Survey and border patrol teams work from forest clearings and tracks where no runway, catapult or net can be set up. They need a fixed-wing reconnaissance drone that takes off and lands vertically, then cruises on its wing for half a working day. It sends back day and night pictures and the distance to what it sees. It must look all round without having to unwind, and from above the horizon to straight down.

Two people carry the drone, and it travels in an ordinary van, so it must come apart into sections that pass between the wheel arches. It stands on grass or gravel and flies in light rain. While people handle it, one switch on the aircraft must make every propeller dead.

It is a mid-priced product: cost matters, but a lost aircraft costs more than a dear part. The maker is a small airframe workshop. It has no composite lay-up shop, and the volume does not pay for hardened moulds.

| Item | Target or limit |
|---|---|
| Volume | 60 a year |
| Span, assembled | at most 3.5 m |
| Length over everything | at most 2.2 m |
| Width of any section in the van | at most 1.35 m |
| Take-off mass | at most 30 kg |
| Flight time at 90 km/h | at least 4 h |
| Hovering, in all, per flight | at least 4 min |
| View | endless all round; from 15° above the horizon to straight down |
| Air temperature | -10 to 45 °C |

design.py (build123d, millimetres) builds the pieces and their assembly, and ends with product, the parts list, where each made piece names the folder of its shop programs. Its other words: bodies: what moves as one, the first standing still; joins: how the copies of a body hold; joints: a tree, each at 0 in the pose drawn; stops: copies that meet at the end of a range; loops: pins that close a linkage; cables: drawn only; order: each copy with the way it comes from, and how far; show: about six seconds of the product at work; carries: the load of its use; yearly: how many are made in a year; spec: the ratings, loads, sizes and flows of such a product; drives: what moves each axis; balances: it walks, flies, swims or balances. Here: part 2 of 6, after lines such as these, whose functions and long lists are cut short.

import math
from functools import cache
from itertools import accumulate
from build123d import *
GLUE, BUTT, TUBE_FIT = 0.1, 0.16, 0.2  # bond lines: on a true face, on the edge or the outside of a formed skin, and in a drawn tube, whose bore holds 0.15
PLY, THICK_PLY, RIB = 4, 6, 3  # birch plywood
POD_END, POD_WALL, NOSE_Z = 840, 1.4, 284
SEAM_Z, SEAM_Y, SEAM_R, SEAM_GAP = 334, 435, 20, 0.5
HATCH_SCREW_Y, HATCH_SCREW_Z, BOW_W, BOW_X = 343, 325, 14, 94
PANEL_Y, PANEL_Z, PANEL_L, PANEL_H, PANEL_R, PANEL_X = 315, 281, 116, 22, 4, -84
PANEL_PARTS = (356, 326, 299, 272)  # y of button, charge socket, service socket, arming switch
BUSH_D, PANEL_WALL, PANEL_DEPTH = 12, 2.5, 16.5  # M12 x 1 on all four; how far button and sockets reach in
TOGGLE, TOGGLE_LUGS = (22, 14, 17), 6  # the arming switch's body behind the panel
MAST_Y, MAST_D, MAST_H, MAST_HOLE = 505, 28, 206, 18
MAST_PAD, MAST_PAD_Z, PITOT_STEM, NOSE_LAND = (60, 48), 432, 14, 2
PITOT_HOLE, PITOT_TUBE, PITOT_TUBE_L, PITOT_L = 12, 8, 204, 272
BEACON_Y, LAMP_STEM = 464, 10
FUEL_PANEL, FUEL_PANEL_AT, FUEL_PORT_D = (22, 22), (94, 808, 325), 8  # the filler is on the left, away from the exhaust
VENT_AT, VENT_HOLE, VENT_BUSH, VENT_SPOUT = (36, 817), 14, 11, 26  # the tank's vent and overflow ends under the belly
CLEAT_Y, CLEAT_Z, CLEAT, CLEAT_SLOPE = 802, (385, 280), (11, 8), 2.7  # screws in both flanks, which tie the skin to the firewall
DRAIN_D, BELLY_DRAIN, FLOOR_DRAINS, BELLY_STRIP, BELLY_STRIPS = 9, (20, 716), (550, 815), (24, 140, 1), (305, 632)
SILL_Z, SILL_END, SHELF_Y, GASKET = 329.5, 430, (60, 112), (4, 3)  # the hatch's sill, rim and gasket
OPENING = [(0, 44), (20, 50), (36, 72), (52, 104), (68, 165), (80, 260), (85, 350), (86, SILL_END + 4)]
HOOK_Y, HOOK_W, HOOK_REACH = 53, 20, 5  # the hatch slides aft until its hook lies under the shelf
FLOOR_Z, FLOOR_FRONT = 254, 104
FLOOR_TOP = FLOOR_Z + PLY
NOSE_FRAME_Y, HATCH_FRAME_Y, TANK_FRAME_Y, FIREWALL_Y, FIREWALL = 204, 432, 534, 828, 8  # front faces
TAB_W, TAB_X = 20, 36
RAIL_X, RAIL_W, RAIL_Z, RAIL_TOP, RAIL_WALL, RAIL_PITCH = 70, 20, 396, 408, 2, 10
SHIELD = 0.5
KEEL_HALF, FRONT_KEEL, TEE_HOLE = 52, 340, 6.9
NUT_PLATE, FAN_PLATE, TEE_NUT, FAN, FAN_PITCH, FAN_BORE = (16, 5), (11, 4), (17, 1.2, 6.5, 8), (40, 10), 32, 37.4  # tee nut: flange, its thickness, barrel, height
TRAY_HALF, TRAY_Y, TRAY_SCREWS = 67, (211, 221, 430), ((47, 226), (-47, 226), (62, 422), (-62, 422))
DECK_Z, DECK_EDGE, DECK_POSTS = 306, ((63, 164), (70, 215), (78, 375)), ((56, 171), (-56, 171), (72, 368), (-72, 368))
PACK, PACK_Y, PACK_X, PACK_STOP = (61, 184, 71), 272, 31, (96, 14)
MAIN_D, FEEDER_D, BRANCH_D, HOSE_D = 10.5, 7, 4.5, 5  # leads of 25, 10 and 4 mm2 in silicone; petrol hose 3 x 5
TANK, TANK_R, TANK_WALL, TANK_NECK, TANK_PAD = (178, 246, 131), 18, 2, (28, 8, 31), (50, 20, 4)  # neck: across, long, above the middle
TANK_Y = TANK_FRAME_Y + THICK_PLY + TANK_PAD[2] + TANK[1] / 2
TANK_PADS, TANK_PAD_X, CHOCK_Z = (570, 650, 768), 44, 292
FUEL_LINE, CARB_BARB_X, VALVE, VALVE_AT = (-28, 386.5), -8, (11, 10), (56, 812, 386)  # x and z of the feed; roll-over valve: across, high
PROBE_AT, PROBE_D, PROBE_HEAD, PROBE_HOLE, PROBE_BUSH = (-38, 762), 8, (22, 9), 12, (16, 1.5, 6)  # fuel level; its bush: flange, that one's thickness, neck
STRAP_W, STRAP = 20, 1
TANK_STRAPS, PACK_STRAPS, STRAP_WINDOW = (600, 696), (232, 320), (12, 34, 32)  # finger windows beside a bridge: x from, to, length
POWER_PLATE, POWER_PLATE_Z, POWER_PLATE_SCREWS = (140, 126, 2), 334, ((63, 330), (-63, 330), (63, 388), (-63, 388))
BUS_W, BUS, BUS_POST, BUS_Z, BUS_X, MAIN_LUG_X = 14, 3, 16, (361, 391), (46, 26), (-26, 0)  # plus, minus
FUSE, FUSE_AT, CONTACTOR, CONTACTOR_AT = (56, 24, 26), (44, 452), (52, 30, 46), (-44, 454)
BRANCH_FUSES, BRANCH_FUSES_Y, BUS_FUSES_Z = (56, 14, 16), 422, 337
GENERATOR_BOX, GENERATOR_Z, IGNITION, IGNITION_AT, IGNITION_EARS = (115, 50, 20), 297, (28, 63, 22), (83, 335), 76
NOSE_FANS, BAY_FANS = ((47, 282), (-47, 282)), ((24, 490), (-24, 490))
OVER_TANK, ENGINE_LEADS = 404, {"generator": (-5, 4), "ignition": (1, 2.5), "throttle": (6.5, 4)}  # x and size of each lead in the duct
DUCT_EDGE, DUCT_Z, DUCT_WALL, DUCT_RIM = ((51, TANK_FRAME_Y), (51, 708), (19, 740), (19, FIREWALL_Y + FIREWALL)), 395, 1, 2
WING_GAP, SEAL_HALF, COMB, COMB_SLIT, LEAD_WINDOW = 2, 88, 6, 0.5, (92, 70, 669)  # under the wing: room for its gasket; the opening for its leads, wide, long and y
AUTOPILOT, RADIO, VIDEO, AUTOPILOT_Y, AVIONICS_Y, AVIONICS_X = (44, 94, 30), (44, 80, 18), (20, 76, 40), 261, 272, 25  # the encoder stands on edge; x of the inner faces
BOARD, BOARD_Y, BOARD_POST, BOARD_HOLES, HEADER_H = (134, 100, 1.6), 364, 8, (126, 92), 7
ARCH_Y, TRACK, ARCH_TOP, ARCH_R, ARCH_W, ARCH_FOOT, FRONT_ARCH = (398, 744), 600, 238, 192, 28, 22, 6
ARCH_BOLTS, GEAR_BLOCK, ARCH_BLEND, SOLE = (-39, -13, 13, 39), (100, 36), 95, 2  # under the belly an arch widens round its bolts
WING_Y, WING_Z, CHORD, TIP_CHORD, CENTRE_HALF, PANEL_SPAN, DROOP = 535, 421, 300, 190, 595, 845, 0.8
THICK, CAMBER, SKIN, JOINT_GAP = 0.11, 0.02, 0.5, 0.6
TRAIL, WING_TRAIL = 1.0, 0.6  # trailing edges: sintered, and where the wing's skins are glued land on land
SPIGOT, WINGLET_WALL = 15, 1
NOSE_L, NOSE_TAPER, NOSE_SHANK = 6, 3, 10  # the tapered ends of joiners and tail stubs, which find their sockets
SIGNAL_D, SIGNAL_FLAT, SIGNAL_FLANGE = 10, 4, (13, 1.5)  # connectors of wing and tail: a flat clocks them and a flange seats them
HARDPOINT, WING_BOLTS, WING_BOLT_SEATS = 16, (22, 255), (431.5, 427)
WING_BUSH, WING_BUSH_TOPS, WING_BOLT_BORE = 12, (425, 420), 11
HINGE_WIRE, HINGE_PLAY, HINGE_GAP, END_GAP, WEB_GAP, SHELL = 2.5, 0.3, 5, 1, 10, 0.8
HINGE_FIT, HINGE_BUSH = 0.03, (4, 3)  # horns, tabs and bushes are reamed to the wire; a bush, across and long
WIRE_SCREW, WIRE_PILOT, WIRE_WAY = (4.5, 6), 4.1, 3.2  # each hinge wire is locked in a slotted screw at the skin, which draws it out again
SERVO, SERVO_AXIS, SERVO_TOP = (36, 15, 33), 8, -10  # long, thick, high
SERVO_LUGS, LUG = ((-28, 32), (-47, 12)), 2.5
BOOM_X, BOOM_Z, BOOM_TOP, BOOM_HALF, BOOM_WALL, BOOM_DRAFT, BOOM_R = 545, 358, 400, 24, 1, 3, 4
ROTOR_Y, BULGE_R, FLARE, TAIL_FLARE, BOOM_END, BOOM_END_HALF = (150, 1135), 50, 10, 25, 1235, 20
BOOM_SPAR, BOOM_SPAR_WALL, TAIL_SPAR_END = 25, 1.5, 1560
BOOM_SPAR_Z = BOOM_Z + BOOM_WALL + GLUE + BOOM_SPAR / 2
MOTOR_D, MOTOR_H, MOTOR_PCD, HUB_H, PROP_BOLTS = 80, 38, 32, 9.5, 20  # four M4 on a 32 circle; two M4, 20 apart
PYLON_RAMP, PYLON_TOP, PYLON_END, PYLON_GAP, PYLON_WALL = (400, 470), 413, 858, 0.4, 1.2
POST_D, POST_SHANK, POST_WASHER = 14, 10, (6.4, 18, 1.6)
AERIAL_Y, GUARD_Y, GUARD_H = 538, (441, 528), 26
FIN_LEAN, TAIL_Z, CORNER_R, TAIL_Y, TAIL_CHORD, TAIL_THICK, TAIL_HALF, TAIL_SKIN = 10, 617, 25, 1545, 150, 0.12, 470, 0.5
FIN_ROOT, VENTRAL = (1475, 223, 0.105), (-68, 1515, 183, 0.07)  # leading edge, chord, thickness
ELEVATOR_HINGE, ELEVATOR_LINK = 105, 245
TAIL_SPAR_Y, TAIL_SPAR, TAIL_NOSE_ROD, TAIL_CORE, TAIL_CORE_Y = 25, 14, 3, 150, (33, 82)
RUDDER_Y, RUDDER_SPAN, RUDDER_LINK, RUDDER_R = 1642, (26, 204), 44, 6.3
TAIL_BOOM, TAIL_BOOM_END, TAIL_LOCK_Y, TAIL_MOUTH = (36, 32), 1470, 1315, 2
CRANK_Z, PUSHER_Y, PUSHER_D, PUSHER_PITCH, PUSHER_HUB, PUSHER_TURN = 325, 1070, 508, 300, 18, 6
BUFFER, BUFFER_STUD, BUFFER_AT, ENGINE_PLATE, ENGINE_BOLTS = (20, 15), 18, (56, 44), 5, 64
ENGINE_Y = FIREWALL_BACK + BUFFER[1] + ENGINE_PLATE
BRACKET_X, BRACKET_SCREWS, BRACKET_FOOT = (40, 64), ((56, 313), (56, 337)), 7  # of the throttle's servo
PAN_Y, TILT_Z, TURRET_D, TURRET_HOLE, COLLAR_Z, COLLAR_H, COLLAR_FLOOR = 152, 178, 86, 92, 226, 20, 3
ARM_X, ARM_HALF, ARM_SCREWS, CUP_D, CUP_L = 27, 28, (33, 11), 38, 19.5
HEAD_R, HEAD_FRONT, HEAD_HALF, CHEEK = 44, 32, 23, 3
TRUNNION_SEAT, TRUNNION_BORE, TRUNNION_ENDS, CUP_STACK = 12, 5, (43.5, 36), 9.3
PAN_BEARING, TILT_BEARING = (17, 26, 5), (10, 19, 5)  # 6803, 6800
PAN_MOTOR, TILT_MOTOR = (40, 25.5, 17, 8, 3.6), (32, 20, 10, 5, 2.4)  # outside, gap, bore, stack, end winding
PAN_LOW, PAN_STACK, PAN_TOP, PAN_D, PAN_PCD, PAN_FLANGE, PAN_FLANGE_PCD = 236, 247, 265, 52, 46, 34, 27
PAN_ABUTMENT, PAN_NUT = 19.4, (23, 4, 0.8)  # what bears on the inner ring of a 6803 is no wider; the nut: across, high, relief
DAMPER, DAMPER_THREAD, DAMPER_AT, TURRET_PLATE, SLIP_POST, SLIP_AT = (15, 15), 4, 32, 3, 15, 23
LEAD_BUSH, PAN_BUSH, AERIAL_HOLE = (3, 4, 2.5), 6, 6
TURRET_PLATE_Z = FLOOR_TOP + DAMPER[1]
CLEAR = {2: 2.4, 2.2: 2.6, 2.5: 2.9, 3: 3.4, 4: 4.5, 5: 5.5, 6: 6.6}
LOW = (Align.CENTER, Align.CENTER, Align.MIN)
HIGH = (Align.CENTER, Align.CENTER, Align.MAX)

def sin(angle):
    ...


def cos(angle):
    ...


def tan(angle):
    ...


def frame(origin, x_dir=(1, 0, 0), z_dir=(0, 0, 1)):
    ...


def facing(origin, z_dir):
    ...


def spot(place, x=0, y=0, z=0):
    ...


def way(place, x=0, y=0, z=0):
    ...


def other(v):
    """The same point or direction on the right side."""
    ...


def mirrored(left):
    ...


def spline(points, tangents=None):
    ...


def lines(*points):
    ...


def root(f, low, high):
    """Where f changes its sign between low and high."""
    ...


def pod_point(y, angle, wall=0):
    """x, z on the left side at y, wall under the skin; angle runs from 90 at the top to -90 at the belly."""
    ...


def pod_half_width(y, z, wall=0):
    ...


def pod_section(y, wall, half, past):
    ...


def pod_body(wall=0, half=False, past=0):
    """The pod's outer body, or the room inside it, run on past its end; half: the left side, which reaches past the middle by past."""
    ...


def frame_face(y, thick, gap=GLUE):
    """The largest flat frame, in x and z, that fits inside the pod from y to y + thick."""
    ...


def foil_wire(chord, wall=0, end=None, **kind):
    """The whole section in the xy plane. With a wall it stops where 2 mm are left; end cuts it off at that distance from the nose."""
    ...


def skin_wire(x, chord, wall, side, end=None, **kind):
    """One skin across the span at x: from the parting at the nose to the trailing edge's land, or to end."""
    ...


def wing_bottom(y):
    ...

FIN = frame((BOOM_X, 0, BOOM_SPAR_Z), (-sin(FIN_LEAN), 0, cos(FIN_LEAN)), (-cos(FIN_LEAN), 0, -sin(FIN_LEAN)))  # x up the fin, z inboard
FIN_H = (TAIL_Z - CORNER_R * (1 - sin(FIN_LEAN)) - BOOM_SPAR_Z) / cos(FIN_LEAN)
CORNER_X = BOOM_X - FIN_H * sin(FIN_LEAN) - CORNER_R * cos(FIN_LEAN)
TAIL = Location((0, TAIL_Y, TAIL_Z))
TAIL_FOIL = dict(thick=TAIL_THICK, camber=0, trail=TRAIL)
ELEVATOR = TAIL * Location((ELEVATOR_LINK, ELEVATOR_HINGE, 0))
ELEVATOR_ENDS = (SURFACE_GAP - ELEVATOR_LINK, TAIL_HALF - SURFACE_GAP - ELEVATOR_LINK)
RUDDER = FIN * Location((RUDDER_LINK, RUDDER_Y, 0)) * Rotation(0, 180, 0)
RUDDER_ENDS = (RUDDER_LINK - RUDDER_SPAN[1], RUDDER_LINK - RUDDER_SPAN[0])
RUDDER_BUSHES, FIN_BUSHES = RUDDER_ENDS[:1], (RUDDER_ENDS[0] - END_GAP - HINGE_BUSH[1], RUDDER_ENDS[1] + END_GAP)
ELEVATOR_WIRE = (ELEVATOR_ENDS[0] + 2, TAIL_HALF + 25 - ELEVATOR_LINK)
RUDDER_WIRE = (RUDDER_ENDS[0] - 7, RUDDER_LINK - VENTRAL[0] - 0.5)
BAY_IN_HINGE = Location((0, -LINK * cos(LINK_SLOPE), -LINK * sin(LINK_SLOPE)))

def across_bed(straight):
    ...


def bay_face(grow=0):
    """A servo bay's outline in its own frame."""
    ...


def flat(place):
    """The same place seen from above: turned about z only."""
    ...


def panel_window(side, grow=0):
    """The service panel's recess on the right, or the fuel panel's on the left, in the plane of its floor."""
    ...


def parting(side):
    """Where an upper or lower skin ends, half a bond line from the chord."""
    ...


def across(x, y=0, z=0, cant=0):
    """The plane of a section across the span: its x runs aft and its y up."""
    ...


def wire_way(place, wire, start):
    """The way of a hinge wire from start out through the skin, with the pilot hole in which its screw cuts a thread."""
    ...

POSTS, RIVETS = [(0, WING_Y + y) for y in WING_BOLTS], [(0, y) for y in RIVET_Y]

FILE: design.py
def make_pylon():
    """Fills the gap between the deck and the wing's underside."""
    first = root(lambda y: wing_bottom(y) - PYLON_GAP - PYLON_TOP, WING_Y + 2, WING_Y + 50)
    seat = [(y, wing_bottom(y) - PYLON_GAP - BOOM_TOP) for y in (first + (WING_Y + CHORD - 4 - first) * (k / 14) ** 1.5 for k in range(15))]
    rise = PYLON_TOP - BOOM_TOP
    with BuildPart() as pylon:
        side = Face(Wire([spline(seat), *lines(seat[-1], (PYLON_END, 1), (PYLON_END, 0), (PYLON_RAMP[0], 0), (PYLON_RAMP[0], 1), (PYLON_RAMP[1], rise), seat[0])]))
        extrude(Plane.YZ.offset(-BOOM_HALF) * side, 2 * BOOM_HALF, dir=(1, 0, 0))
        room = (Pos(0, -PYLON_WALL) * side) & (Pos((PYLON_RAMP[0] + PYLON_END) / 2, 0) * Face.make_rect(PYLON_END - PYLON_RAMP[0] - 16, 100))
        extrude(Plane.YZ.offset(PYLON_WALL - BOOM_HALF) * room, 2 * (BOOM_HALF - PYLON_WALL), dir=(1, 0, 0), mode=Mode.SUBTRACT)
        with BuildSketch():
            with Locations((0, sum(y for _, y in POSTS) / 2)):
                RectangleRounded(2 * BOOM_HALF - 5, POSTS[1][1] - POSTS[0][1] - 22, 6)
            with Locations(*POSTS):
                Circle(POST_D / 2 + 0.3)
        extrude(amount=30, mode=Mode.SUBTRACT)
    with BuildPart() as turned:
        with Locations(Rotation(0, 0, -90)):
            add(pylon.part)
    return across_bed(turned.part)


def make_aerial_guard():
    with BuildPart() as guard:
        with BuildSketch(Plane.YZ):
            with BuildLine():
                Polyline((GUARD_Y[1] - 8, -GUARD_H), (GUARD_Y[1], -GUARD_H), (GUARD_Y[1] - 24, 0), (GUARD_Y[0], 0), (GUARD_Y[0], -2))
                ThreePointArc((GUARD_Y[0], -2), (GUARD_Y[0] + 32, 7 - GUARD_H), (GUARD_Y[1] - 8, -GUARD_H))
            make_face()
        extrude(amount=4, both=True)
    return guard.part


# ---------------------------------------------------------------- Tail

def tail_section(y, w, h, z, r):
    with BuildSketch(Plane.XZ.offset(-y)) as section:
        with Locations((0, z)):
            RectangleRounded(w, h, r)
    return section.sketch


def make_tail_boom():
    """Slides on the boom's spar. Its lock screw enters on one side and has its insert on the other."""
    start, bore = BOOM_END + JOINT_GAP, BOOM_SPAR + 0.4
    with BuildPart() as boom:
        loft([tail_section(start, 2 * BOOM_END_HALF - 1, BOOM_TOP - BOOM_Z + 2, (BOOM_TOP + BOOM_Z) / 2 - 1 - BOOM_SPAR_Z, 4), tail_section(start + 45, *TAIL_BOOM, 0, 9)], ruled=True)
        extrude(tail_section(start + 45, *TAIL_BOOM, 0, 9), TAIL_BOOM_END - start - 45, dir=(0, 1, 0))
        with Locations(frame((0, TAIL_LOCK_Y, 0), (0, 1, 0), (1, 0, 0))):
            Cylinder(8, TAIL_BOOM[0] + 4)
        with Locations((0, start, 0)):
            Box(bore, 2 * TAIL_BOOM_END, bore, mode=Mode.SUBTRACT)
        loft([tail_section(y, size, size, 0, 0.5) for y, size in ((start, bore + 2 * TAIL_MOUTH), (start + 3 * TAIL_MOUTH, bore - 1))], mode=Mode.SUBTRACT)
        extrude(tail_section(TAIL_LOCK_Y + 15, TAIL_BOOM[0] - 3, TAIL_BOOM[1] - 3, 0, 6), TAIL_BOOM_END - TAIL_LOCK_Y - 25, dir=(0, 1, 0), mode=Mode.SUBTRACT)
        with Locations(frame((0, TAIL_LOCK_Y, 0), (0, 1, 0), (1, 0, 0))):
            Cylinder(3, 2 * TAIL_BOOM[0], mode=Mode.SUBTRACT)
    return boom.part


def fin_body(wall=0):
    """Ventral fin, fin, corner and the tailplane's stub; with a wall, the room inside them."""
    top = FIN * across(FIN_H, TAIL_Y) * foil_wire(TAIL_CHORD, wall, **TAIL_FOIL)
    sections = [FIN * across(VENTRAL[0] + wall, VENTRAL[1]) * foil_wire(VENTRAL[2], wall, thick=VENTRAL[3], camber=0, trail=TRAIL),
                FIN * across(0, FIN_ROOT[0]) * foil_wire(FIN_ROOT[1], wall, thick=FIN_ROOT[2], camber=0, trail=TRAIL), top]
    with BuildPart() as body:
        add(Solid.make_loft(sections, ruled=True))
        revolve(Face(top), Axis((CORNER_X, 0, TAIL_Z - CORNER_R), (0, -1, 0)), 90 - FIN_LEAN)
        extrude(TAIL * across(CORNER_X) * Face(foil_wire(TAIL_CHORD, wall, **TAIL_FOIL)), CORNER_X - TAIL_HALF - GLUE - 4 * wall, dir=(-1, 0, 0))
    return body.part


@cache
def make_left_fin():
    socket, bore = Location((BOOM_X, TAIL_BOOM_END + GLUE, BOOM_SPAR_Z)), BOOM_SPAR + 0.4
    depth, rudder = TAIL_SPAR_END - TAIL_BOOM_END, RUDDER * Location((sum(RUDDER_ENDS) / 2, -RUDDER_R - END_GAP, 0))
    length, aft = RUDDER_ENDS[1] - RUDDER_ENDS[0] + 2 * END_GAP, (Align.CENTER, Align.MIN, Align.CENTER)
    with BuildPart() as blend:
        loft([socket * tail_section(y, w, h, 0, r) for y, w, h, r in ((0, *TAIL_BOOM, 9), (depth + 2, TAIL_BOOM[0] - 4, TAIL_BOOM[1] - 1, 7), (depth + 75, 8, 12, 3))], ruled=True)
    with BuildPart() as room:
        add(fin_body(SHELL))
        with Locations(rudder * Location((0, -2, 0))):
            Box(length + 16, 100, 40, align=aft, mode=Mode.SUBTRACT)
        with Locations(socket):
            Box(60, depth + 2, bore + 3, align=aft, mode=Mode.SUBTRACT)
            Box(60, depth + NOSE_SHANK, SIGNAL_FLANGE[0] + 3, align=aft, mode=Mode.SUBTRACT)  # seat of the plug
        with Locations(RUDDER * across(RUDDER_ENDS[1]), ELEVATOR * across(ELEVATOR_ENDS[1])):
            Cylinder(WIRE_PILOT, 120, align=LOW, mode=Mode.SUBTRACT)  # bosses round the hinge wires
    with BuildPart() as fin:
        add(fin_body())
        add(blend.part)
        extrude(TAIL * across(TAIL_HALF + 2) * Face(foil_wire(TAIL_CHORD, TAIL_SKIN + GLUE, ELEVATOR_HINGE - WEB_GAP - RIB - 1, **TAIL_FOIL)), SPIGOT + 2, dir=(-1, 0, 0))
        add(room.part, mode=Mode.SUBTRACT)
        with Locations(socket):
            Box(bore, depth, bore, align=aft, mode=Mode.SUBTRACT)
        with Locations(socket * frame((0, depth, 0), z_dir=(0, 1, 0))):
            add(signal_seat(), mode=Mode.SUBTRACT)
        with Locations(rudder):
            Box(length, 100, 40, align=aft, mode=Mode.SUBTRACT)
        with Locations(RUDDER * across(RUDDER_WIRE[0])):
            Cylinder(HINGE_WIRE / 2 + 0.1, RUDDER_WIRE[1] - RUDDER_WIRE[0], align=LOW, mode=Mode.SUBTRACT)
        with Locations(*[RUDDER * across(x) for x in FIN_BUSHES]):
            Cylinder(HINGE_BUSH[0] / 2 + GLUE / 2, HINGE_BUSH[1], align=LOW, mode=Mode.SUBTRACT)
        add([wire_way(RUDDER, RUDDER_WIRE, FIN_BUSHES[1] + HINGE_BUSH[1] + 2), wire_way(ELEVATOR, ELEVATOR_WIRE, ELEVATOR_ENDS[1])], mode=Mode.SUBTRACT)
        extrude(RUDDER * BAY_IN_HINGE * Location((0, 0, 1)) * bay_face(2 * GLUE), 20, dir=way(RUDDER, z=-1), mode=Mode.SUBTRACT)
        with Locations(TAIL * across(TAIL_HALF - SPIGOT - 1)):
            with Locations((TAIL_SPAR_Y, 0)):
                Cylinder(TAIL_SPAR / 2 + GLUE, SPIGOT + 8, align=LOW, mode=Mode.SUBTRACT)
                Box(8, 2 * TAIL_SPAR, SPIGOT + 1 + GLUE, align=LOW, mode=Mode.SUBTRACT)
            with Locations((58, 0)):
                Box(40, 9, SPIGOT + 8, align=LOW, mode=Mode.SUBTRACT)
    return fin.part


def make_right_fin():
    return mirrored(make_left_fin())


def tail_cutouts():
    with BuildSketch() as cutouts:
        add(flat(TAIL.inverse() * ELEVATOR * BAY_IN_HINGE) * bay_face(2 * GLUE))
        mirror(about=Plane.YZ)
    return cutouts.sketch


def tail_skin(side):
    with BuildPart() as skin:
        extrude(Face(skin_wire(-TAIL_HALF, TAIL_CHORD, TAIL_SKIN, side, ELEVATOR_HINGE - HINGE_GAP, **TAIL_FOIL)), 2 * TAIL_HALF, dir=(1, 0, 0))
        split(bisect_by=parting(side))
        if side < 0:
            extrude(tail_cutouts(), 40, both=True, mode=Mode.SUBTRACT)
    return skin.part


def make_tail_upper_skin():
    return tail_skin(1)


def make_tail_lower_skin():
    return tail_skin(-1)


# ---------------------------------------------------------------- Inside the pod

FRAMES = ((NOSE_FRAME_Y, PLY), (HATCH_FRAME_Y, THICK_PLY), (TANK_FRAME_Y, THICK_PLY), (FIREWALL_Y, FIREWALL))
DAMPERS = [(sx * DAMPER_AT, sy * DAMPER_AT) for sx in (1, -1) for sy in (1, -1)]
BUFFERS = [(sx * BUFFER_AT[0], CRANK_Z + sz * BUFFER_AT[1]) for sx in (1, -1) for sz in (1, -1)]
ENGINE_LEGS = [(sx * ENGINE_BOLTS / 2, CRANK_Z + sz * ENGINE_BOLTS / 2) for sx in (1, -1) for sz in (1, -1)]
RAIL_SCREWS = [(s * RAIL_X + dx, (RAIL_Z + RAIL_TOP) / 2) for s in (1, -1) for dx in (-RAIL_PITCH / 2, RAIL_PITCH / 2)]
RAIL_Y = (TANK_FRAME_Y + THICK_PLY, FIREWALL_Y)
BOARD_FEET = [(sx * BOARD_HOLES[0] / 2, BOARD_Y + sy * BOARD_HOLES[1] / 2) for sx in (1, -1) for sy in (1, -1)]
TRAY_CASES = {"Radio": (RADIO, (AVIONICS_X + RADIO[0] / 2, AVIONICS_Y)), "Video encoder": (VIDEO, (-AVIONICS_X - VIDEO[0] / 2, AVIONICS_Y)), "Branch fuses": (BRANCH_FUSES, (0, BRANCH_FUSES_Y))}
PLATE_CASES = {"Generator controller": (GENERATOR_BOX, (0, GENERATOR_Z)), "Bus fuses": (BRANCH_FUSES, (0, BUS_FUSES_Z))}
FUSE_POSTS, MINUS_POSTS = [(s * BUS_X[0], z) for z in BUS_Z for s in (1, -1)], [(s * BUS_X[1], BUS_Z[1]) for s in (1, -1)]
PLATE_Y = TANK_FRAME_Y - NUT_PLATE[1] - POWER_PLATE[2]  # front faces of the power plate and of the bus bars
BUS_Y = PLATE_Y - BUS_POST - BUS
GEAR_BOLTS, KEEL_Z = [(x, y) for y in ARCH_Y for x in ARCH_BOLTS], FLOOR_Z - PLY
IGNITION_SCREWS = [(IGNITION_AT[0], IGNITION_AT[1] + s * IGNITION_EARS / 2) for s in (1, -1)]
TANK_Z, TANK_REAR = FLOOR_TOP + TANK_PAD[2] + TANK[2] / 2, TANK_Y + TANK[1] / 2
PACK_SLOT, PACK_STOPS = PACK_X + PACK[0] / 2, [PACK_Y + s * (PACK[1] / 2 + PLY / 2 + 0.5) for s in (-1, 1)]
FLOOR_WINDOWS = (((0, 300), (52, 60)), ((0, 648), (32, 44)), ((0, 779), (32, 24)))  # place and size; the last two air the tank's bay
RIM_Z = SEAM_Z + SEAM_GAP


def feet(size, at=(0, 0)):
    """The two tapped holes under an electronics case."""
    return [(at[0] + s * (size[0] / 2 - 8), at[1]) if size[0] > size[1] else (at[0], at[1] + s * (size[1] / 2 - 8)) for s in (1, -1)]


def case_feet(cases):
    return [foot for size, at in cases.values() for foot in feet(size, at)]


def fan_screws(fans):
    """Two in each fan, across its corners."""
    return [(x + s * math.copysign(FAN_PITCH / 2, x), y - s * FAN_PITCH / 2) for x, y in fans for s in (1, -1)]


def upright(y):
    """The place of a frame whose rear face lies at y: its x and y are the product's x and z."""
    return Plane.XZ.offset(-y).location


def bay_fan_screws():
    """The front two of each fan, clear of the generator's controller."""
    return [(x + s * FAN_PITCH / 2, y - FAN_PITCH / 2) for x, y in BAY_FANS for s in (1, -1)]


def floor_windows():
    """Through floor and keel. Each tank strap is passed under a bridge between two of them before the tank goes in."""
    near, far, long = STRAP_WINDOW
    with BuildSketch() as windows:
        for at, size in [*FLOOR_WINDOWS, *(((s * (near + far) / 2, y), (far - near, long)) for y in TANK_STRAPS for s in (1, -1))]:
            with Locations(at):
                RectangleRounded(*size, 5)
        with Locations(VENT_AT):
            Circle(FUEL_PORT_D / 2 + 0.15)
    return windows.sketch


def make_floor():
    stations = [FLOOR_FRONT + (FIREWALL_Y - FLOOR_FRONT) * (k / 14) ** 1.4 for k in range(15)]
    edge = [(pod_half_width(y, FLOOR_Z, POD_WALL + 2 * GLUE), y) for y in stations]
    holes = [([(0, PAN_Y)], PAN_D + 10), ([(x, PAN_Y + y) for x, y in DAMPERS], CLEAR[4]), ([(0, BEACON_Y)], 6), (BAY_FANS, FAN_BORE), (bay_fan_screws(), CLEAR[3]), (GEAR_BOLTS, TEE_HOLE),
             ([*DECK_POSTS, *TRAY_SCREWS, *feet(FUSE, FUSE_AT), *feet(CONTACTOR, CONTACTOR_AT)], CLEAR[4]), ([(KEEL_HALF + 8, y) for y in FLOOR_DRAINS], DRAIN_D),
             (case_feet(TRAY_CASES) + BOARD_FEET, 8.5)]  # the last take the heads of the screws under the tray
    with BuildPart() as floor:
        with BuildSketch():
            with BuildLine():
                Spline(*edge)
                Polyline(edge[-1], (0, FIREWALL_Y), (0, FLOOR_FRONT), edge[0])
            make_face()
            mirror(about=Plane.YZ)
            with Locations(*[(s * TAB_X, FIREWALL_Y + FIREWALL / 2 - 1) for s in (1, -1)]):
                Rectangle(TAB_W, FIREWALL + 2)
            for y, thick in FRAMES[:3]:
                with Locations(*[(s * TAB_X, y + thick / 2) for s in (1, -1)]):
                    Rectangle(TAB_W + 2 * GLUE, thick + 2 * GLUE, mode=Mode.SUBTRACT)
            add(floor_windows(), mode=Mode.SUBTRACT)
            for points, d in holes:
                with Locations(*points):
                    Circle(d / 2, mode=Mode.SUBTRACT)
        extrude(amount=PLY)
    return floor.part


def keel(front, rear):
    """Doubles the floor over a gear block, from front to rear."""
    with BuildPart() as doubler:
        with BuildSketch():
            with Locations((0, (front + rear) / 2)):
                RectangleRounded(2 * KEEL_HALF, rear - front, 6)
            add(floor_windows(), mode=Mode.SUBTRACT)
            with Locations(*GEAR_BOLTS):
                Circle(TEE_HOLE / 2, mode=Mode.SUBTRACT)
        extrude(amount=PLY)
    return doubler.part


def make_front_keel():
    return keel(FRONT_KEEL, HATCH_FRAME_Y + THICK_PLY)


def make_rear_keel():
    return keel(RAIL_Y[0] + GLUE, FIREWALL_Y - GLUE)


def make_belly_frame():
    """Shuts the tank's bay off under the floor."""
    with BuildPart() as bulkhead:
        with BuildSketch():
            add(frame_face(*FRAMES[2]))
            split(bisect_by=Plane.XZ.offset(-FLOOR_Z))
        extrude(amount=THICK_PLY)
    return bulkhead.part


def make_belly_strip():
    """Laps the seam of the pod's halves."""
    with BuildPart() as strip:
        with BuildSketch():
            RectangleRounded(*BELLY_STRIP[:2], 4)
        extrude(amount=BELLY_STRIP[2])
    return strip.part


def standing_frame(y, thick, top):
    """A frame from the floor, in which it stands on two tabs, up to top."""
    with BuildSketch() as outline:
        add(frame_face(y, thick))
        with Locations((0, FLOOR_TOP)):
            Rectangle(300, top - FLOOR_TOP, align=(Align.CENTER, Align.MIN), mode=Mode.INTERSECT)
        with Locations(*[(s * TAB_X, FLOOR_TOP) for s in (1, -1)]):
            Rectangle(TAB_W, 2 * PLY)
    return outline.sketch


def make_nose_frame():
    """Carries two fans, and holds the deck lengthwise by two tabs."""
    with BuildPart() as bulkhead:
        with BuildSketch():
            add(standing_frame(*FRAMES[0], DECK_Z))
            with Locations(*[(s * TAB_X, DECK_Z) for s in (1, -1)]):
                Rectangle(TAB_W, 2 * PLY - 1)
            with Locations((0, NOSE_FANS[0][1])):
                RectangleRounded(44, 38, 6, mode=Mode.SUBTRACT)
            for points, d in ((NOSE_FANS, FAN_BORE), (fan_screws(NOSE_FANS), CLEAR[3])):
                with Locations(*points):
                    Circle(d / 2, mode=Mode.SUBTRACT)
        extrude(amount=PLY)
    return bulkhead.part


def make_hatch_frame():
    """A ring under the seam, on which the hatch lands."""
    with BuildPart() as bulkhead:
        with BuildSketch():
            add(standing_frame(*FRAMES[1], 500))
            add(frame_face(*FRAMES[1], 14), mode=Mode.SUBTRACT)
            with Locations(*[(s * RAIL_X, RAIL_SCREWS[0][1]) for s in (1, -1)]):
                SlotCenterToCenter(RAIL_PITCH, 10.5, mode=Mode.SUBTRACT)  # the driver's way to the rails' screws
            with Locations((0, FLOOR_TOP)):
                Rectangle(2 * pod_half_width(HATCH_FRAME_Y, FLOOR_TOP, 6), 10, align=(Align.CENTER, Align.MIN))
            with Locations(*[(s * TAB_X, FLOOR_TOP) for s in (1, -1)]):
                Rectangle(TAB_W, 2 * PLY)
        extrude(amount=THICK_PLY)
    return bulkhead.part

def make_tank_frame():
    """A closed wall between the tank and the electrics, but for the mouth of the cables' duct."""
    with BuildPart() as bulkhead:
        with BuildSketch():
            add(standing_frame(*FRAMES[2], wing_bottom(RAIL_Y[0]) - WING_GAP))
            with Locations((0, DUCT_Z)):
                Rectangle(2 * (DUCT_EDGE[0][0] + GLUE), 30, align=(Align.CENTER, Align.MIN), mode=Mode.SUBTRACT)
            with Locations(*RAIL_SCREWS):
                Circle(CLEAR[4] / 2, mode=Mode.SUBTRACT)
        extrude(amount=THICK_PLY)
    return bulkhead.part


def duct_face(grow=0, front=TANK_FRAME_Y, rear=FIREWALL_Y + FIREWALL):
    """The cables' duct from above, between two stations."""
    half = [(x + grow, min(max(y + grow * tan(22.5), front), rear) if 0 < k < 3 else (rear if k else front)) for k, (x, y) in enumerate(DUCT_EDGE)]
    with BuildSketch() as plan:
        Polygon(*half, *[(-x, y) for x, y in half[::-1]], align=None)
    return plan.sketch


def duct_rim(rear):
    """The line of the wing's gasket: in from the skin behind the tank frame, and aft along the duct's walls."""
    front = RAIL_Y[0] + GLUE
    with BuildSketch() as rim:
        add(duct_face(GASKET[0] - DUCT_WALL, front, rear))
        with Locations((0, front)):
            Rectangle(2 * SEAL_HALF, GASKET[0], align=(Align.CENTER, Align.MIN))
        add(duct_face(-DUCT_WALL), mode=Mode.SUBTRACT)
    return rim.sketch


def under_wing(low, high):
    """The layer that lies between these depths under the wing."""
    ys = [RAIL_Y[0] + (WING_Y + CHORD - RAIL_Y[0]) * (k / 20) ** 1.6 for k in range(21)]
    upper, lower = ([(-120, y, wing_bottom(y) - depth) for y in ys] for depth in (high, low))
    return Solid.extrude(Face(Wire([spline(upper), *lines(upper[-1], lower[-1]), spline(lower[::-1]), *lines(lower[0], upper[0])])), (240, 0, 0))


PROBE_LEAD_Z = wing_bottom(PROBE_AT[1]) - GASKET[1] - 1.2


def make_cable_duct():
    """Keeps every lead out of the tank's bay. It lies in notches of both bulkheads, the leads are laid in from above, and the wing is its lid."""
    mouth, high = wing_bottom(RAIL_Y[0]) - WING_GAP - DUCT_Z, wing_bottom(FIREWALL_Y) - WING_GAP - DUCT_Z
    with BuildPart() as rim:
        extrude(Plane.XY.offset(DUCT_Z) * duct_rim(FIREWALL_Y - GLUE), high)
        add(under_wing(WING_GAP + DUCT_RIM, 0), mode=Mode.INTERSECT)
    with BuildPart() as duct:
        extrude(Plane.XY.offset(DUCT_Z) * duct_face(), mouth)
        extrude(Plane.XY.offset(DUCT_Z) * duct_face(0, RAIL_Y[0] + GLUE), high)
        add(rim.part)
        with Locations((0, RAIL_Y[0] + GLUE, RAIL_TOP + GLUE)):
            Box(2 * SEAL_HALF, GASKET[0], DUCT_Z + mouth - RAIL_TOP - 1, align=(Align.CENTER, Align.MIN, Align.MIN))  # lies over the rails
        add(under_wing(WING_GAP, -20), mode=Mode.SUBTRACT)
        extrude(Plane.XY.offset(DUCT_Z + DUCT_WALL) * duct_face(-DUCT_WALL), 2 * high, mode=Mode.SUBTRACT)
        with Locations((-DUCT_EDGE[-1][0], PROBE_AT[1], PROBE_LEAD_Z - 1.1)):
            Box(10, 2.2, 10, align=LOW, mode=Mode.SUBTRACT)  # notch of the fuel probe's lead
    return duct.part


def make_wing_gasket():
    """Sticks under the wing, and lies on the duct's rim and across the firewall."""
    with BuildPart() as gasket:
        with BuildSketch(Plane.XY.offset(DUCT_Z)):
            add(duct_rim(FIREWALL_Y + 1))
            with Locations((0, FIREWALL_Y + 1)):
                Rectangle(2 * SEAL_HALF - 16, GASKET[0], align=(Align.CENTER, Align.MIN))
        extrude(amount=40)
        add(under_wing(GASKET[1] + GLUE / 2, GLUE / 2), mode=Mode.INTERSECT)
    return gasket.part


def make_cable_seal():
    """A comb of nitrile rubber in the duct's end; each of the engine's leads is pressed down its slit, and lifts out again with its plug."""
    low, top = DUCT_Z + DUCT_WALL + GLUE, wing_bottom(FIREWALL_Y) - WING_GAP
    with BuildPart() as seal:
        with BuildSketch():
            with Locations((0, low)):
                Rectangle(2 * (DUCT_EDGE[-1][0] - DUCT_WALL - GLUE), top - low, align=(Align.CENTER, Align.MIN))
            for x, d in ENGINE_LEADS.values():
                with Locations((2 * x, OVER_TANK)):
                    Circle(d / 2 + GLUE / 2, mode=Mode.SUBTRACT)
                    Rectangle(COMB_SLIT, top - low, align=(Align.CENTER, Align.MIN), mode=Mode.SUBTRACT)
        extrude(amount=COMB)
    return seal.part


FIREWALL_SCREWS = ((6, BUFFERS), (4, RAIL_SCREWS + IGNITION_SCREWS))


def firewall_face(room=2 * GLUE):
    """The cables' duct and the fuel hose pass it with this room beside them."""
    with BuildSketch() as outline:
        add(frame_face(FIREWALL_Y, FIREWALL + SHIELD, 0))
        with Locations((0, wing_bottom(FIREWALL_Y) - WING_GAP)):
            Rectangle(300, 50, align=(Align.CENTER, Align.MIN), mode=Mode.SUBTRACT)
        with Locations((0, DUCT_Z)):
            Rectangle(2 * (DUCT_EDGE[-1][0] + room), 50, align=(Align.CENTER, Align.MIN), mode=Mode.SUBTRACT)
        with Locations(FUEL_LINE):
            Circle(HOSE_D / 2 + room, mode=Mode.SUBTRACT)
        for d, points in FIREWALL_SCREWS:
            with Locations(*points):
                Circle(CLEAR[d] / 2, mode=Mode.SUBTRACT)
    return outline.sketch


def make_firewall():
    with BuildPart() as bulkhead:
        with BuildSketch():
            add(firewall_face())
            with Locations(*[(s * TAB_X, FLOOR_Z - GLUE) for s in (1, -1)]):
                Rectangle(TAB_W + 2 * GLUE, THICK_PLY, align=(Align.CENTER, Align.MIN), mode=Mode.SUBTRACT)
        extrude(amount=FIREWALL)
    return bulkhead.part


def make_heat_shield():
    """Keeps the engine's heat and oil off the firewall; its edges stand back from hose and leads."""
    with BuildPart() as shield:
        with BuildSketch():
            add(firewall_face(3))
        extrude(amount=SHIELD)
    return shield.part


def make_cleat():
    """Its round back lies in the pod's flank, and its end on the firewall."""
    wide, thick = CLEAT
    with BuildPart() as cleat:
        with BuildSketch(Plane.YZ.offset(-wide / 2)):
            Rectangle(wide, thick, align=(Align.CENTER, Align.MAX))
            Circle(25, align=(Align.CENTER, Align.MAX), mode=Mode.INTERSECT)
        extrude(amount=FIREWALL_Y - CLEAT_Y + wide)
        split(bisect_by=Plane((FIREWALL_Y - CLEAT_Y, 0, 0), z_dir=(cos(CLEAT_SLOPE), 0, sin(CLEAT_SLOPE))), keep=Keep.BOTTOM)
        Hole(5 / 2, thick)
    return cleat.part


def make_tank_chock():
    """Stands between the tank's rear pad and the firewall."""
    long, high = FIREWALL_Y - GLUE - TANK_REAR - TANK_PAD[2], CHOCK_Z + TANK_PAD[1] / 2 - FLOOR_TOP
    with BuildPart() as chock:
        Box(TANK_PAD[0], long, high, align=(Align.CENTER, Align.MIN, Align.MIN))
        with Locations((0, long / 2, high / 2)):
            Box(TANK_PAD[0], long - 3, high - 3, mode=Mode.SUBTRACT)
            Box(1.5, long, high)
    return chock.part


def make_gear_block():
    high = KEEL_Z - ARCH_TOP
    with BuildPart() as block:
        with BuildSketch():
            RectangleRounded(*GEAR_BLOCK, 5)
        extrude(amount=high)
        with Locations(*[(x, 0, high) for x in ARCH_BOLTS]):
            Hole(CLEAR[5] / 2)
    return block.part


RAIL_L, RAIL_H = RAIL_Y[1] - RAIL_Y[0], RAIL_TOP - RAIL_Z
RAIL_BOLTS = [WING_Y + y - RAIL_Y[0] for y in WING_BOLTS]


def rail_pockets():
    with BuildSketch() as pockets:
        for a, b in ((RAIL_BOLTS[0] + 8, RAIL_BOLTS[1] - 8), (RAIL_BOLTS[1] + 8, RAIL_L - 14)):
            with Locations(((a + b) / 2, 0)):
                RectangleRounded(b - a, RAIL_W - 2 * RAIL_WALL, 4.5)
    return pockets.sketch


def make_wing_rail():
    """Joins tank frame and firewall, and takes two wing bolts."""
    with BuildPart() as rail:
        Box(RAIL_L, RAIL_W, RAIL_H, align=(Align.MIN, Align.CENTER, Align.MIN))
        extrude(Plane.XY.offset(RAIL_WALL) * rail_pockets(), RAIL_H, mode=Mode.SUBTRACT)
        with Locations(*[(x, 0, RAIL_H) for x in RAIL_BOLTS]):
            Hole(6 / 2)
        with Locations(*[facing((x, y, RAIL_H / 2), (out, 0, 0)) for x, out in ((0, -1), (RAIL_L, 1)) for y in (-RAIL_PITCH / 2, RAIL_PITCH / 2)]):
            Hole(4 / 2, 11)
    return rail.part


def make_tray():
    """The avionics lie on it in the fans' draught, under the packs' deck."""
    with BuildPart() as tray:
        with BuildSketch() as outline:
            half = [(AUTOPILOT[0] / 2 + 2, TRAY_Y[0]), (AUTOPILOT[0] / 2 + 2, TRAY_Y[1]), (TRAY_HALF, TRAY_Y[1]), (TRAY_HALF, TRAY_Y[2])]
            Polygon(*half, *[(-x, y) for x, y in half[::-1]], align=None)
            fillet(outline.vertices(), 3)
            with Locations(*TRAY_SCREWS, *case_feet(TRAY_CASES)):
                Circle(CLEAR[4] / 2, mode=Mode.SUBTRACT)
            with Locations(*BOARD_FEET):
                Circle(CLEAR[3] / 2, mode=Mode.SUBTRACT)
            with Locations((0, BOARD_Y + 5)):
                RectangleRounded(104, 84, 6, mode=Mode.SUBTRACT)
            with Locations((-TRAY_HALF, PANEL_PARTS[3])):
                RectangleRounded(28, TOGGLE[0] + 10, 4, mode=Mode.SUBTRACT)  # passes the arming switch
        extrude(amount=RIB)
    return tray.part


def make_pack_deck():
    """The packs are strapped on it between two stops, and lift straight out through the hatch."""
    with BuildPart() as deck:
        with BuildSketch() as outline:
            Polygon(*DECK_EDGE, *[(-x, y) for x, y in DECK_EDGE[::-1]], align=None)
            fillet(outline.vertices(), 5)
            with Locations((0, DECK_EDGE[0][1])):
                RectangleRounded(48, 18, 4, mode=Mode.SUBTRACT)  # the driver's way to the turret's screws
            with Locations(*[(s * TAB_X, y) for s in (1, -1) for y in (NOSE_FRAME_Y + PLY / 2, *PACK_STOPS)]):
                Rectangle(TAB_W + 2 * GLUE, PLY + 2 * GLUE, mode=Mode.SUBTRACT)
            with Locations(*[(s * (PACK_SLOT + 1.5), y) for y in PACK_STRAPS for s in (1, -1)]):
                Rectangle(3, STRAP_W + 2, mode=Mode.SUBTRACT)
            with Locations(*[(s * PACK_X, sum(PACK_STRAPS) / 2 + 5) for s in (1, -1)]):
                RectangleRounded(36, 120, 10, mode=Mode.SUBTRACT)
            with Locations(*DECK_POSTS):
                Circle(CLEAR[4] / 2, mode=Mode.SUBTRACT)
        extrude(amount=PLY)
    return deck.part


def make_pack_stop():
    with BuildPart() as stop:
        with BuildSketch():
            Rectangle(*PACK_STOP, align=(Align.CENTER, Align.MIN))
            with Locations(*[(s * TAB_X, 0) for s in (1, -1)]):
                Rectangle(TAB_W, 2 * PLY)
        extrude(amount=PLY / 2, both=True)
    return stop.part


def make_tray_post():
    high = DECK_Z - FLOOR_TOP
    with BuildPart() as post:
        Cylinder(4, high, align=LOW)
        chamfer(post.edges().filter_by(GeomType.CIRCLE), 0.4)
        with Locations(facing((0, 0, high), (0, 0, 1)), facing((0, 0, 0), (0, 0, -1))):
            Hole(4 / 2, 10)
    return post.part


def opening_edge(grow=0):
    """The inner edge of the hatch's sill and rim, from the right rear round the nose."""
    edge = spline([*[other(p) for p in OPENING[:0:-1]], *OPENING])
    return [edge @ (k / 60) + (edge % (k / 60)).cross(Vector(0, 0, 1)) * grow for k in range(61)]


def seam_frame(z, end, notch):
    """A horseshoe inside the skin whose top lies at z, notched for the bow's ends."""
    nose = root(lambda y: pod_point(y, 90, POD_WALL + 2 * GLUE)[1] - z, 10, SHELF_Y[0])
    edge = [(min(pod_half_width(y, z - dz, POD_WALL + 2 * GLUE) for dz in (0, RIB)), y) for y in (nose + (end - nose) * (k / 26) ** 2 for k in range(2, 27))]
    opening = opening_edge()
    with BuildSketch() as plan:
        add(Face(Wire([spline(edge), *lines(edge[-1], other(edge[-1])), spline([other(p) for p in edge[::-1]]), *lines(other(edge[0]), edge[0])])))
        add(Face(Wire([spline(opening), *lines(opening[-1], opening[0])])), mode=Mode.SUBTRACT)
        with Locations(*[(s * (BOW_X + 10 - 2 * GLUE), HATCH_SCREW_Y - notch / 2) for s in (1, -1)]):
            Rectangle(20, BOW_W + notch + 2 * GLUE, mode=Mode.SUBTRACT)
    return plan.sketch


def shelf_face(front, rear):
    with BuildSketch() as shelf:
        half = [(min(p.X for p in opening_edge(4)[30:] if p.Y > y), y) for y in (front, rear)]
        Polygon(*half, *[(-x, y) for x, y in half[::-1]], align=None)
    return shelf.sketch


def make_hatch_sill():
    """Carries the hatch's gasket; its shelf takes the hook, the satellite receiver and the airspeed sensor."""
    with BuildPart() as sill:
        with BuildSketch():
            add(seam_frame(SILL_Z + RIB, HATCH_FRAME_Y - GLUE, HOOK_REACH + 2))
            add(shelf_face(*SHELF_Y))
        extrude(amount=RIB)
    return sill.part


def make_hatch_rim():
    with BuildPart() as rim:
        with BuildSketch():
            add(seam_frame(RIM_Z + RIB, SILL_END, 0))
            add(shelf_face(OPENING[0][1] - 3, HOOK_Y))
        extrude(amount=RIB)
    return rim.part


def make_hatch_gasket():
    inner, outer = opening_edge(0.5), opening_edge(0.5 + GASKET[0])
    with BuildPart() as gasket:
        extrude(Face(Wire([spline(inner), *lines(inner[-1], outer[-1]), spline(outer[::-1]), *lines(outer[0], inner[0])])), GASKET[1], dir=(0, 0, 1))
        split(bisect_by=Plane.XZ.offset(-SILL_END))
    return gasket.part


def make_hatch_hook():
    """Grips the rim's nose; its toe has a ramp that draws the hatch down on the gasket."""
    toe, under = SHELF_Y[0] + HOOK_REACH, SILL_Z - GLUE
    with BuildPart() as hook:
        with BuildSketch(Plane.YZ):
            Polygon((HOOK_Y - 4, RIM_Z + RIB + 2), (HOOK_Y - 4, RIM_Z - 1.5), (HOOK_Y, RIM_Z - 1.5), (HOOK_Y, under - 4), (toe, under - 4), (toe, under - 1.2), (toe - 3, under),
                    (HOOK_Y + 5, under), (HOOK_Y + 5, RIM_Z + RIB + 2), align=None)
            with Locations((HOOK_Y + GLUE, RIM_Z + RIB / 2)):
                Rectangle(10, RIB + 2 * GLUE, align=(Align.MAX, Align.CENTER), mode=Mode.SUBTRACT)
        extrude(amount=HOOK_W / 2, both=True)
    return hook.part


def make_hatch_bow():
    """Stiffens the hatch; its two ends reach down inside the pod for the thumb screws."""
    y = HATCH_SCREW_Y - BOW_W / 2
    with BuildPart() as bow:
        with BuildSketch():
            add(frame_face(y, BOW_W, 2 * GLUE))
            with Locations((0, HATCH_SCREW_Z - 7)):
                Rectangle(300, 200, align=(Align.CENTER, Align.MIN), mode=Mode.INTERSECT)
            add(frame_face(y, BOW_W, 4) & (Pos(0, SEAM_Z) * Face.make_rect(2 * BOW_X, 300)), mode=Mode.SUBTRACT)
        extrude(amount=BOW_W / 2, both=True)
        with Locations(facing((0, HATCH_SCREW_Z, 0), (1, 0, 0))):
            Cylinder(5 / 2, 300, mode=Mode.SUBTRACT)
    return bow.part


def make_mast_pad():
    """Backs the skin under the mast and holds the stem of its base."""
    with BuildPart() as pad:
        with BuildSketch(Plane.XY.offset(MAST_PAD_Z)):
            with Locations((0, MAST_Y)):
                RectangleRounded(*MAST_PAD, 6)
                Circle(MAST_HOLE / 2, mode=Mode.SUBTRACT)
        extrude(amount=15)
        add(pod_body(POD_WALL + GLUE), mode=Mode.INTERSECT)
    return pad.part


def make_nose_block():
    """Fills the nose round the stem of the pitot's base; its rim ends in a square land."""
    with BuildPart() as block:
        add(pod_body(POD_WALL + 2 * GLUE))
        split(bisect_by=Plane.XZ.offset(-PITOT_STEM))
        extrude(Face(pod_section(PITOT_STEM - NOSE_LAND, POD_WALL + 2 * GLUE, False, 0)), PITOT_STEM, both=True, mode=Mode.INTERSECT)
        with Locations(facing((0, 0, NOSE_Z), (0, 1, 0))):
            Cylinder(PITOT_HOLE / 2, 2 * PITOT_STEM, align=LOW, mode=Mode.SUBTRACT)
    return block.part


def recessed_panel(side, holes, d):
    """A well behind a window of the pod, with a flat floor for bushes and their nuts; holes: y and z."""
    with BuildPart() as panel:
        extrude(Pos(-PANEL_WALL * side) * panel_window(side, 4), 30, dir=(side, 0, 0))
        add(pod_body(POD_WALL + GLUE), mode=Mode.INTERSECT)
        extrude(panel_window(side), 30, dir=(side, 0, 0), mode=Mode.SUBTRACT)
        with Locations(*[across(0, y, z) for y, z in holes]):
            Cylinder(d / 2 + 0.15, 300, mode=Mode.SUBTRACT)
    return panel.part


def make_service_panel():
    return recessed_panel(-1, [(y, PANEL_Z) for y in PANEL_PARTS], BUSH_D)


def make_fuel_panel():
    """Of nylon, so that no petrol fitting bears on the skin."""
    return recessed_panel(1, [FUEL_PANEL_AT[1:]], FUEL_PORT_D)


def tank_body(wall=0):
    with BuildPart() as body:
        Box(*[size - 2 * wall for size in TANK])
        fillet(body.edges(), TANK_R - wall)
        with Locations(facing((0, TANK[1] / 2 + TANK_NECK[1] - wall, TANK_NECK[2]), (0, 1, 0))):
            Cylinder(TANK_NECK[0] / 2 - wall, 20, align=HIGH)
        fillet([e for e in body.edges().filter_by(GeomType.CIRCLE) if abs(e.center().Y - TANK[1] / 2 + wall) < 0.01 and e.is_closed], 2 + wall)
    return body.part


def make_fuel_tank():
    with BuildPart() as tank:
        add(tank_body())
        add(tank_body(TANK_WALL), mode=Mode.SUBTRACT)
        with Locations(facing((0, TANK[1] / 2 + TANK_NECK[1], TANK_NECK[2]), (0, 1, 0))):
            Hole(24 / 2, 10)
        with Locations((PROBE_AT[0], PROBE_AT[1] - TANK_Y, TANK[2] / 2)):
            Hole(PROBE_HOLE / 2, 10)
    return tank.part


def make_power_plate():
    """Takes the bus bars and the generator's controller, whose heat it spreads. It stands off the tank frame and comes out forward."""
    with BuildPart() as plate:
        with BuildSketch():
            with Locations((0, POWER_PLATE_Z)):
                RectangleRounded(*POWER_PLATE[:2], 5)
            for d, points in ((4, [*POWER_PLATE_SCREWS, *case_feet(PLATE_CASES)]), (5, FUSE_POSTS + MINUS_POSTS)):
                with Locations(*points):
                    Circle(CLEAR[d] / 2, mode=Mode.SUBTRACT)
        extrude(amount=POWER_PLATE[2])
    return plate.part


def make_bus_bar(post, lug):
    with BuildPart() as bar:
        with BuildSketch():
            SlotCenterToCenter(2 * post, BUS_W)
            with GridLocations(2 * post, 0, 2, 1):
                Circle(CLEAR[5] / 2, mode=Mode.SUBTRACT)
            with Locations((lug, 0)):
                Circle(CLEAR[6] / 2, mode=Mode.SUBTRACT)
        extrude(amount=BUS)
    return bar.part


def make_plus_bar():
    return make_bus_bar(BUS_X[0], MAIN_LUG_X[0])


def make_minus_bar():
    return make_bus_bar(BUS_X[1], MAIN_LUG_X[1])


def make_power_board():
    with BuildPart() as board:
        with BuildSketch():
            Rectangle(BOARD[0], BOARD[1])
            with GridLocations(*BOARD_HOLES, 2, 2):
                Circle(3.2 / 2, mode=Mode.SUBTRACT)
        extrude(amount=BOARD[2])
    return board.part


def make_engine_plate():
    with BuildPart() as plate:
        with BuildSketch():
            with Locations((0, CRANK_Z)):
                RectangleRounded(2 * BUFFER_AT[0] + BUFFER[0], 2 * BUFFER_AT[1] + BUFFER[0], BUFFER[0] / 2)
                Circle(32, mode=Mode.SUBTRACT)
                with Locations((5 - BUFFER_AT[0], 0)):
                    SlotOverall(48, 16, rotation=90, mode=Mode.SUBTRACT)
            for points, d in ((BUFFERS, 6), (ENGINE_LEGS, 5), (BRACKET_SCREWS, 4)):
                with Locations(*points):
                    Circle(CLEAR[d] / 2, mode=Mode.SUBTRACT)
        extrude(amount=ENGINE_PLATE)
    return plate.part


def make_throttle_bracket():
    """Holds the throttle's servo in the draught, off the engine's metal."""
    bay, (inner, outer) = THROTTLE * BAY_IN_HINGE, BRACKET_X
    shelf = spot(bay, z=SERVO[1] / 2 + 0.3).Y
    with BuildPart() as bracket:
        with Locations((inner, ENGINE_Y, CRANK_Z)):
            for wide, long, high in ((outer - inner, BRACKET_FOOT, 40), (2.5, shelf - ENGINE_Y, 40), (outer - inner, shelf - ENGINE_Y, 2.5)):
                Box(wide, long, high, align=(Align.MIN, Align.MIN, Align.CENTER))
        with Locations((inner - 5, shelf, CRANK_Z + 9)):
            Box(outer - inner + 5, 3, 58, align=(Align.MIN, Align.MAX, Align.CENTER))
        with Locations(*[bay * Location((x, y, LUG / 2)) for x, y in SERVO_LUGS]):
            Cylinder(3.2, 8, align=LOW)
            Cylinder(1.7 / 2, 8, align=LOW, mode=Mode.SUBTRACT)
        with Locations(*[facing((x, ENGINE_Y, z), (0, -1, 0)) for x, z in BRACKET_SCREWS]):
            Hole(5 / 2, BRACKET_FOOT)
    return bracket.part


# ---------------------------------------------------------------- Turned pieces: radius and height round their section

POST_L = RAIL_TOP - BOOM_SPAR_Z + BOOM_SPAR / 2
PAN_SEAT, TILT_SEAT = (bearing[1] / 2 + 0.015 for bearing in (PAN_BEARING, TILT_BEARING))  # radii, with room for retaining compound
PAN_JOURNAL, TILT_JOURNAL = (bearing[0] / 2 + 0.004 for bearing in (PAN_BEARING, TILT_BEARING))  # radii, k5
PAN_BEARINGS = (PAN_LOW + 0.5, TURRET_PLATE_Z - PAN_BEARING[2])
PAN_FLANGE_Z, PAN_NUT_TOP, PAN_END = COLLAR_Z + COLLAR_FLOOR, TURRET_PLATE_Z + 4.5, TURRET_PLATE_Z + 11
PITOT_BASE = [(PITOT_TUBE / 2 + 0.05, -PITOT_STEM), (PITOT_HOLE / 2 - 0.6, -PITOT_STEM), (PITOT_HOLE / 2 - GLUE, 0.5 - PITOT_STEM), (PITOT_HOLE / 2 - GLUE, 0), (8, 0), (8, 1), (5.5, 6), (PITOT_TUBE / 2 + 0.05, 6)]
MAST_BASE = [(6, -10), (MAST_HOLE / 2 - 0.6, -10), (MAST_HOLE / 2 - GLUE, -9.5), (MAST_HOLE / 2 - GLUE, 0), (22, 0), (22, 1), (16, 4), (6, 4)]
BOOM_POST = [(0, 0.2), (POST_SHANK / 2 - 0.5, 0.2), (POST_SHANK / 2, 0.7), (POST_SHANK / 2, BOOM_SPAR), (POST_D / 2, BOOM_SPAR), (POST_D / 2, POST_L), (0, POST_L)]
ROTOR_CONE = [(5.05, 0), (19, 0), (19, 1.5), (14.5, HUB_H), (5.05, HUB_H)]
ROTOR_CAP = [(5.05, 0), (14.5, 0), (14.5, 1.5), (14, 2), (5.05, 2)]
SPINNER = [(0, 0), (20, 0), (20, 6), (17.5, 18), (12, 29), (4, 37), (0, 37)]
COLLAR = [(6, 0), (TURRET_D / 2, 0), (TURRET_D / 2, COLLAR_H), (TURRET_D / 2 - 1.5, COLLAR_H), (TURRET_D / 2 - 1.5, COLLAR_FLOOR), (6, COLLAR_FLOOR)]
PAN_SHAFT = [(4, COLLAR_Z + 0.5), (5.47, COLLAR_Z + 0.5), (5.97, COLLAR_Z + 1), (5.97, PAN_FLANGE_Z), (PAN_FLANGE / 2, PAN_FLANGE_Z), (PAN_FLANGE / 2, PAN_FLANGE_Z + 5), (9.75, PAN_FLANGE_Z + 5),
             (9.75, PAN_BEARINGS[0]), (PAN_JOURNAL, PAN_BEARINGS[0]), (PAN_JOURNAL, PAN_NUT_TOP - 0.6), (PAN_JOURNAL - 0.6, PAN_NUT_TOP), (7.48, PAN_NUT_TOP), (7.48, PAN_END - 0.4), (7.08, PAN_END), (4, PAN_END)]
PAN_HOUSING = [(PAN_SEAT + 0.4, PAN_LOW), (17, PAN_LOW), (PAN_D / 2, PAN_STACK - 4), (PAN_D / 2, PAN_TOP), (PAN_MOTOR[0] / 2 + 0.525, PAN_TOP), (PAN_MOTOR[0] / 2 + 0.025, PAN_TOP - 0.5),
               (PAN_MOTOR[0] / 2 + 0.025, PAN_STACK), (19, PAN_STACK), (19, PAN_STACK - 4.2), (11.8, PAN_STACK - 4.2), (11.8, PAN_BEARINGS[0] + PAN_BEARING[2]),
               (PAN_SEAT, PAN_BEARINGS[0] + PAN_BEARING[2]), (PAN_SEAT, PAN_LOW + 0.4)]
PAN_CAP = [(11.8, PAN_TOP - 2), (PAN_MOTOR[0] / 2 - 0.4, PAN_TOP - 2), (PAN_MOTOR[0] / 2, PAN_TOP - 1.6), (PAN_MOTOR[0] / 2, PAN_TOP), (PAN_D / 2, PAN_TOP), (PAN_D / 2, TURRET_PLATE_Z),
           (PAN_SEAT + 0.4, TURRET_PLATE_Z), (PAN_SEAT, TURRET_PLATE_Z - 0.4), (PAN_SEAT, PAN_BEARINGS[1]), (11.8, PAN_BEARINGS[1])]
TILT_CUP = [(TILT_SEAT + 0.4, 0), (CUP_D / 2 + 1, 0), (CUP_D / 2 + 1, 1.5), (CUP_D / 2, 1.5), (CUP_D / 2, CUP_L - 0.4), (CUP_D / 2 - 0.4, CUP_L), (TILT_MOTOR[0] / 2 + 0.425, CUP_L),
            (TILT_MOTOR[0] / 2 + 0.025, CUP_L - 0.4), (TILT_MOTOR[0] / 2 + 0.025, CUP_STACK), (15, CUP_STACK), (15, 6.6), (8.4, 6.6), (8.4, 5.5), (TILT_SEAT, 5.5), (TILT_SEAT, 0.4)]
CAP_SPIGOT = TILT_MOTOR[0] / 2 - 0.025
TILT_CAP = [(0, -2.6), (CAP_SPIGOT - 0.3, -2.6), (CAP_SPIGOT, -2.3), (CAP_SPIGOT, 0), (CUP_D / 2 - 1.6, 0),
            (CUP_D / 2 - 1.6, 0.5), (CUP_D / 2 - 0.4, 0.5), (CUP_D / 2 - 0.4, 1.1), (CUP_D / 2 - 0.8, 1.5), (0, 1.5)]  # a blade goes under its rim to lift it
PAN_SLEEVES = ((PAN_BEARINGS[0] + PAN_BEARING[2], PAN_STACK - 2), (PAN_STACK + PAN_MOTOR[3] + 2, PAN_BEARINGS[1]))  # from each inner ring to the rotor


def sleeve_section(low, high):
    bore, outside = PAN_BEARING[0] / 2 + 0.05, PAN_ABUTMENT / 2
    return [(bore, low), (outside, low), (outside, high), (bore, high)]


def bush_section(top):
    high = top - RAIL_TOP
    return [(CLEAR[6] / 2, 0), (WING_BUSH / 2, 0), (WING_BUSH / 2, high - 0.5), (WING_BUSH / 2 - 0.5, high), (CLEAR[6] / 2, high)]


def trunnion_section(end):
    bore, seat, journal = TRUNNION_BORE / 2, TRUNNION_SEAT / 2 + 0.03, TILT_JOURNAL
    return [(bore, HEAD_HALF - 1.5), (8, HEAD_HALF - 1.5), (8, HEAD_HALF), (seat, HEAD_HALF), (seat, ARM_X + 0.2), (seat - 0.3, ARM_X + 0.5), (journal, ARM_X + 0.5), (journal, end - 0.4), (journal - 0.4, end), (bore, end)]


def turned(section, holes=()):
    """A section revolved about z; holes: mouth, direction, diameter, depth."""
    with BuildPart() as piece:
        with BuildSketch(Plane.XZ):
            with BuildLine():
                Polyline(*section, close=True)
            make_face()
        revolve(axis=Axis.Z)
        for mouth, along, d, depth in holes:
            with Locations(facing(mouth, along)):
                Cylinder(d / 2, depth, align=LOW, mode=Mode.SUBTRACT)
    return piece.part


def circle_of(d, count, start=45):
    return [(d / 2 * cos(start + 360 * k / count), d / 2 * sin(start + 360 * k / count)) for k in range(count)]


def down(points, z, d, depth):
    return [((x, y, z), (0, 0, -1), d, depth) for x, y in points]


PROP_HOLES = circle_of(PROP_BOLTS, 2, 90)
ARM_HOLES = [(sx * ARM_SCREWS[0], sy * ARM_SCREWS[1]) for sx in (1, -1) for sy in (1, -1)]
LEAD_X = 36
TOMMY_D, TOMMY_Z, SPOT_D, SPOT_Y = 4, 29, 6, 8.5  # the hole for a tommy bar, and the spot face at each of its mouths
SPINNER_HOLES = [((0, 0, 0), (0, 0, 1), 10, 18), ((0, SPOT_Y, TOMMY_Z), (0, -1, 0), TOMMY_D, 2 * SPOT_Y), *[((0, s * SPOT_Y, TOMMY_Z), (0, s, 0), SPOT_D, 10) for s in (1, -1)]]
COLLAR_HOLES = down(ARM_HOLES, COLLAR_FLOOR, CLEAR[3], 4) + down(circle_of(2 * LEAD_X, 2, 0), COLLAR_FLOOR, 5, 4) + [((-TURRET_D / 2 * cos(30), -TURRET_D / 2 * sin(30), 10), (cos(30), sin(30), 0), 3, 3)]
PAN_SHAFT_HOLES = down(circle_of(PAN_FLANGE_PCD, 4), PAN_FLANGE_Z + 5, 3, 5) + [((PAN_FLANGE / 2, 0, PAN_FLANGE_Z + 2.5), (-1, 0, 0), 3, PAN_FLANGE)]
SLIP_HOLES = circle_of(2 * SLIP_AT, 2, 90)
PAN_HOUSING_HOLES = down(circle_of(PAN_PCD, 4), PAN_TOP, 2.5, 7) + down(SLIP_HOLES, PAN_TOP, 3, 8) + [((-PAN_D / 2, 0, PAN_TOP - 4.5), (1, 0, 0), LEAD_BUSH[1], 8)]
PAN_CAP_HOLES = down(circle_of(PAN_PCD, 4), TURRET_PLATE_Z, CLEAR[2.5], TURRET_PLATE_Z - PAN_TOP) + down(SLIP_HOLES, TURRET_PLATE_Z, CLEAR[3], TURRET_PLATE_Z - PAN_TOP)
TILT_CUP_HOLES = [((0, CUP_D / 2, LEAD_X - ARM_X), (0, -1, 0), LEAD_BUSH[1], 6)]


def make_pitot_base():
    return turned(PITOT_BASE)


def make_mast_base():
    return turned(MAST_BASE)
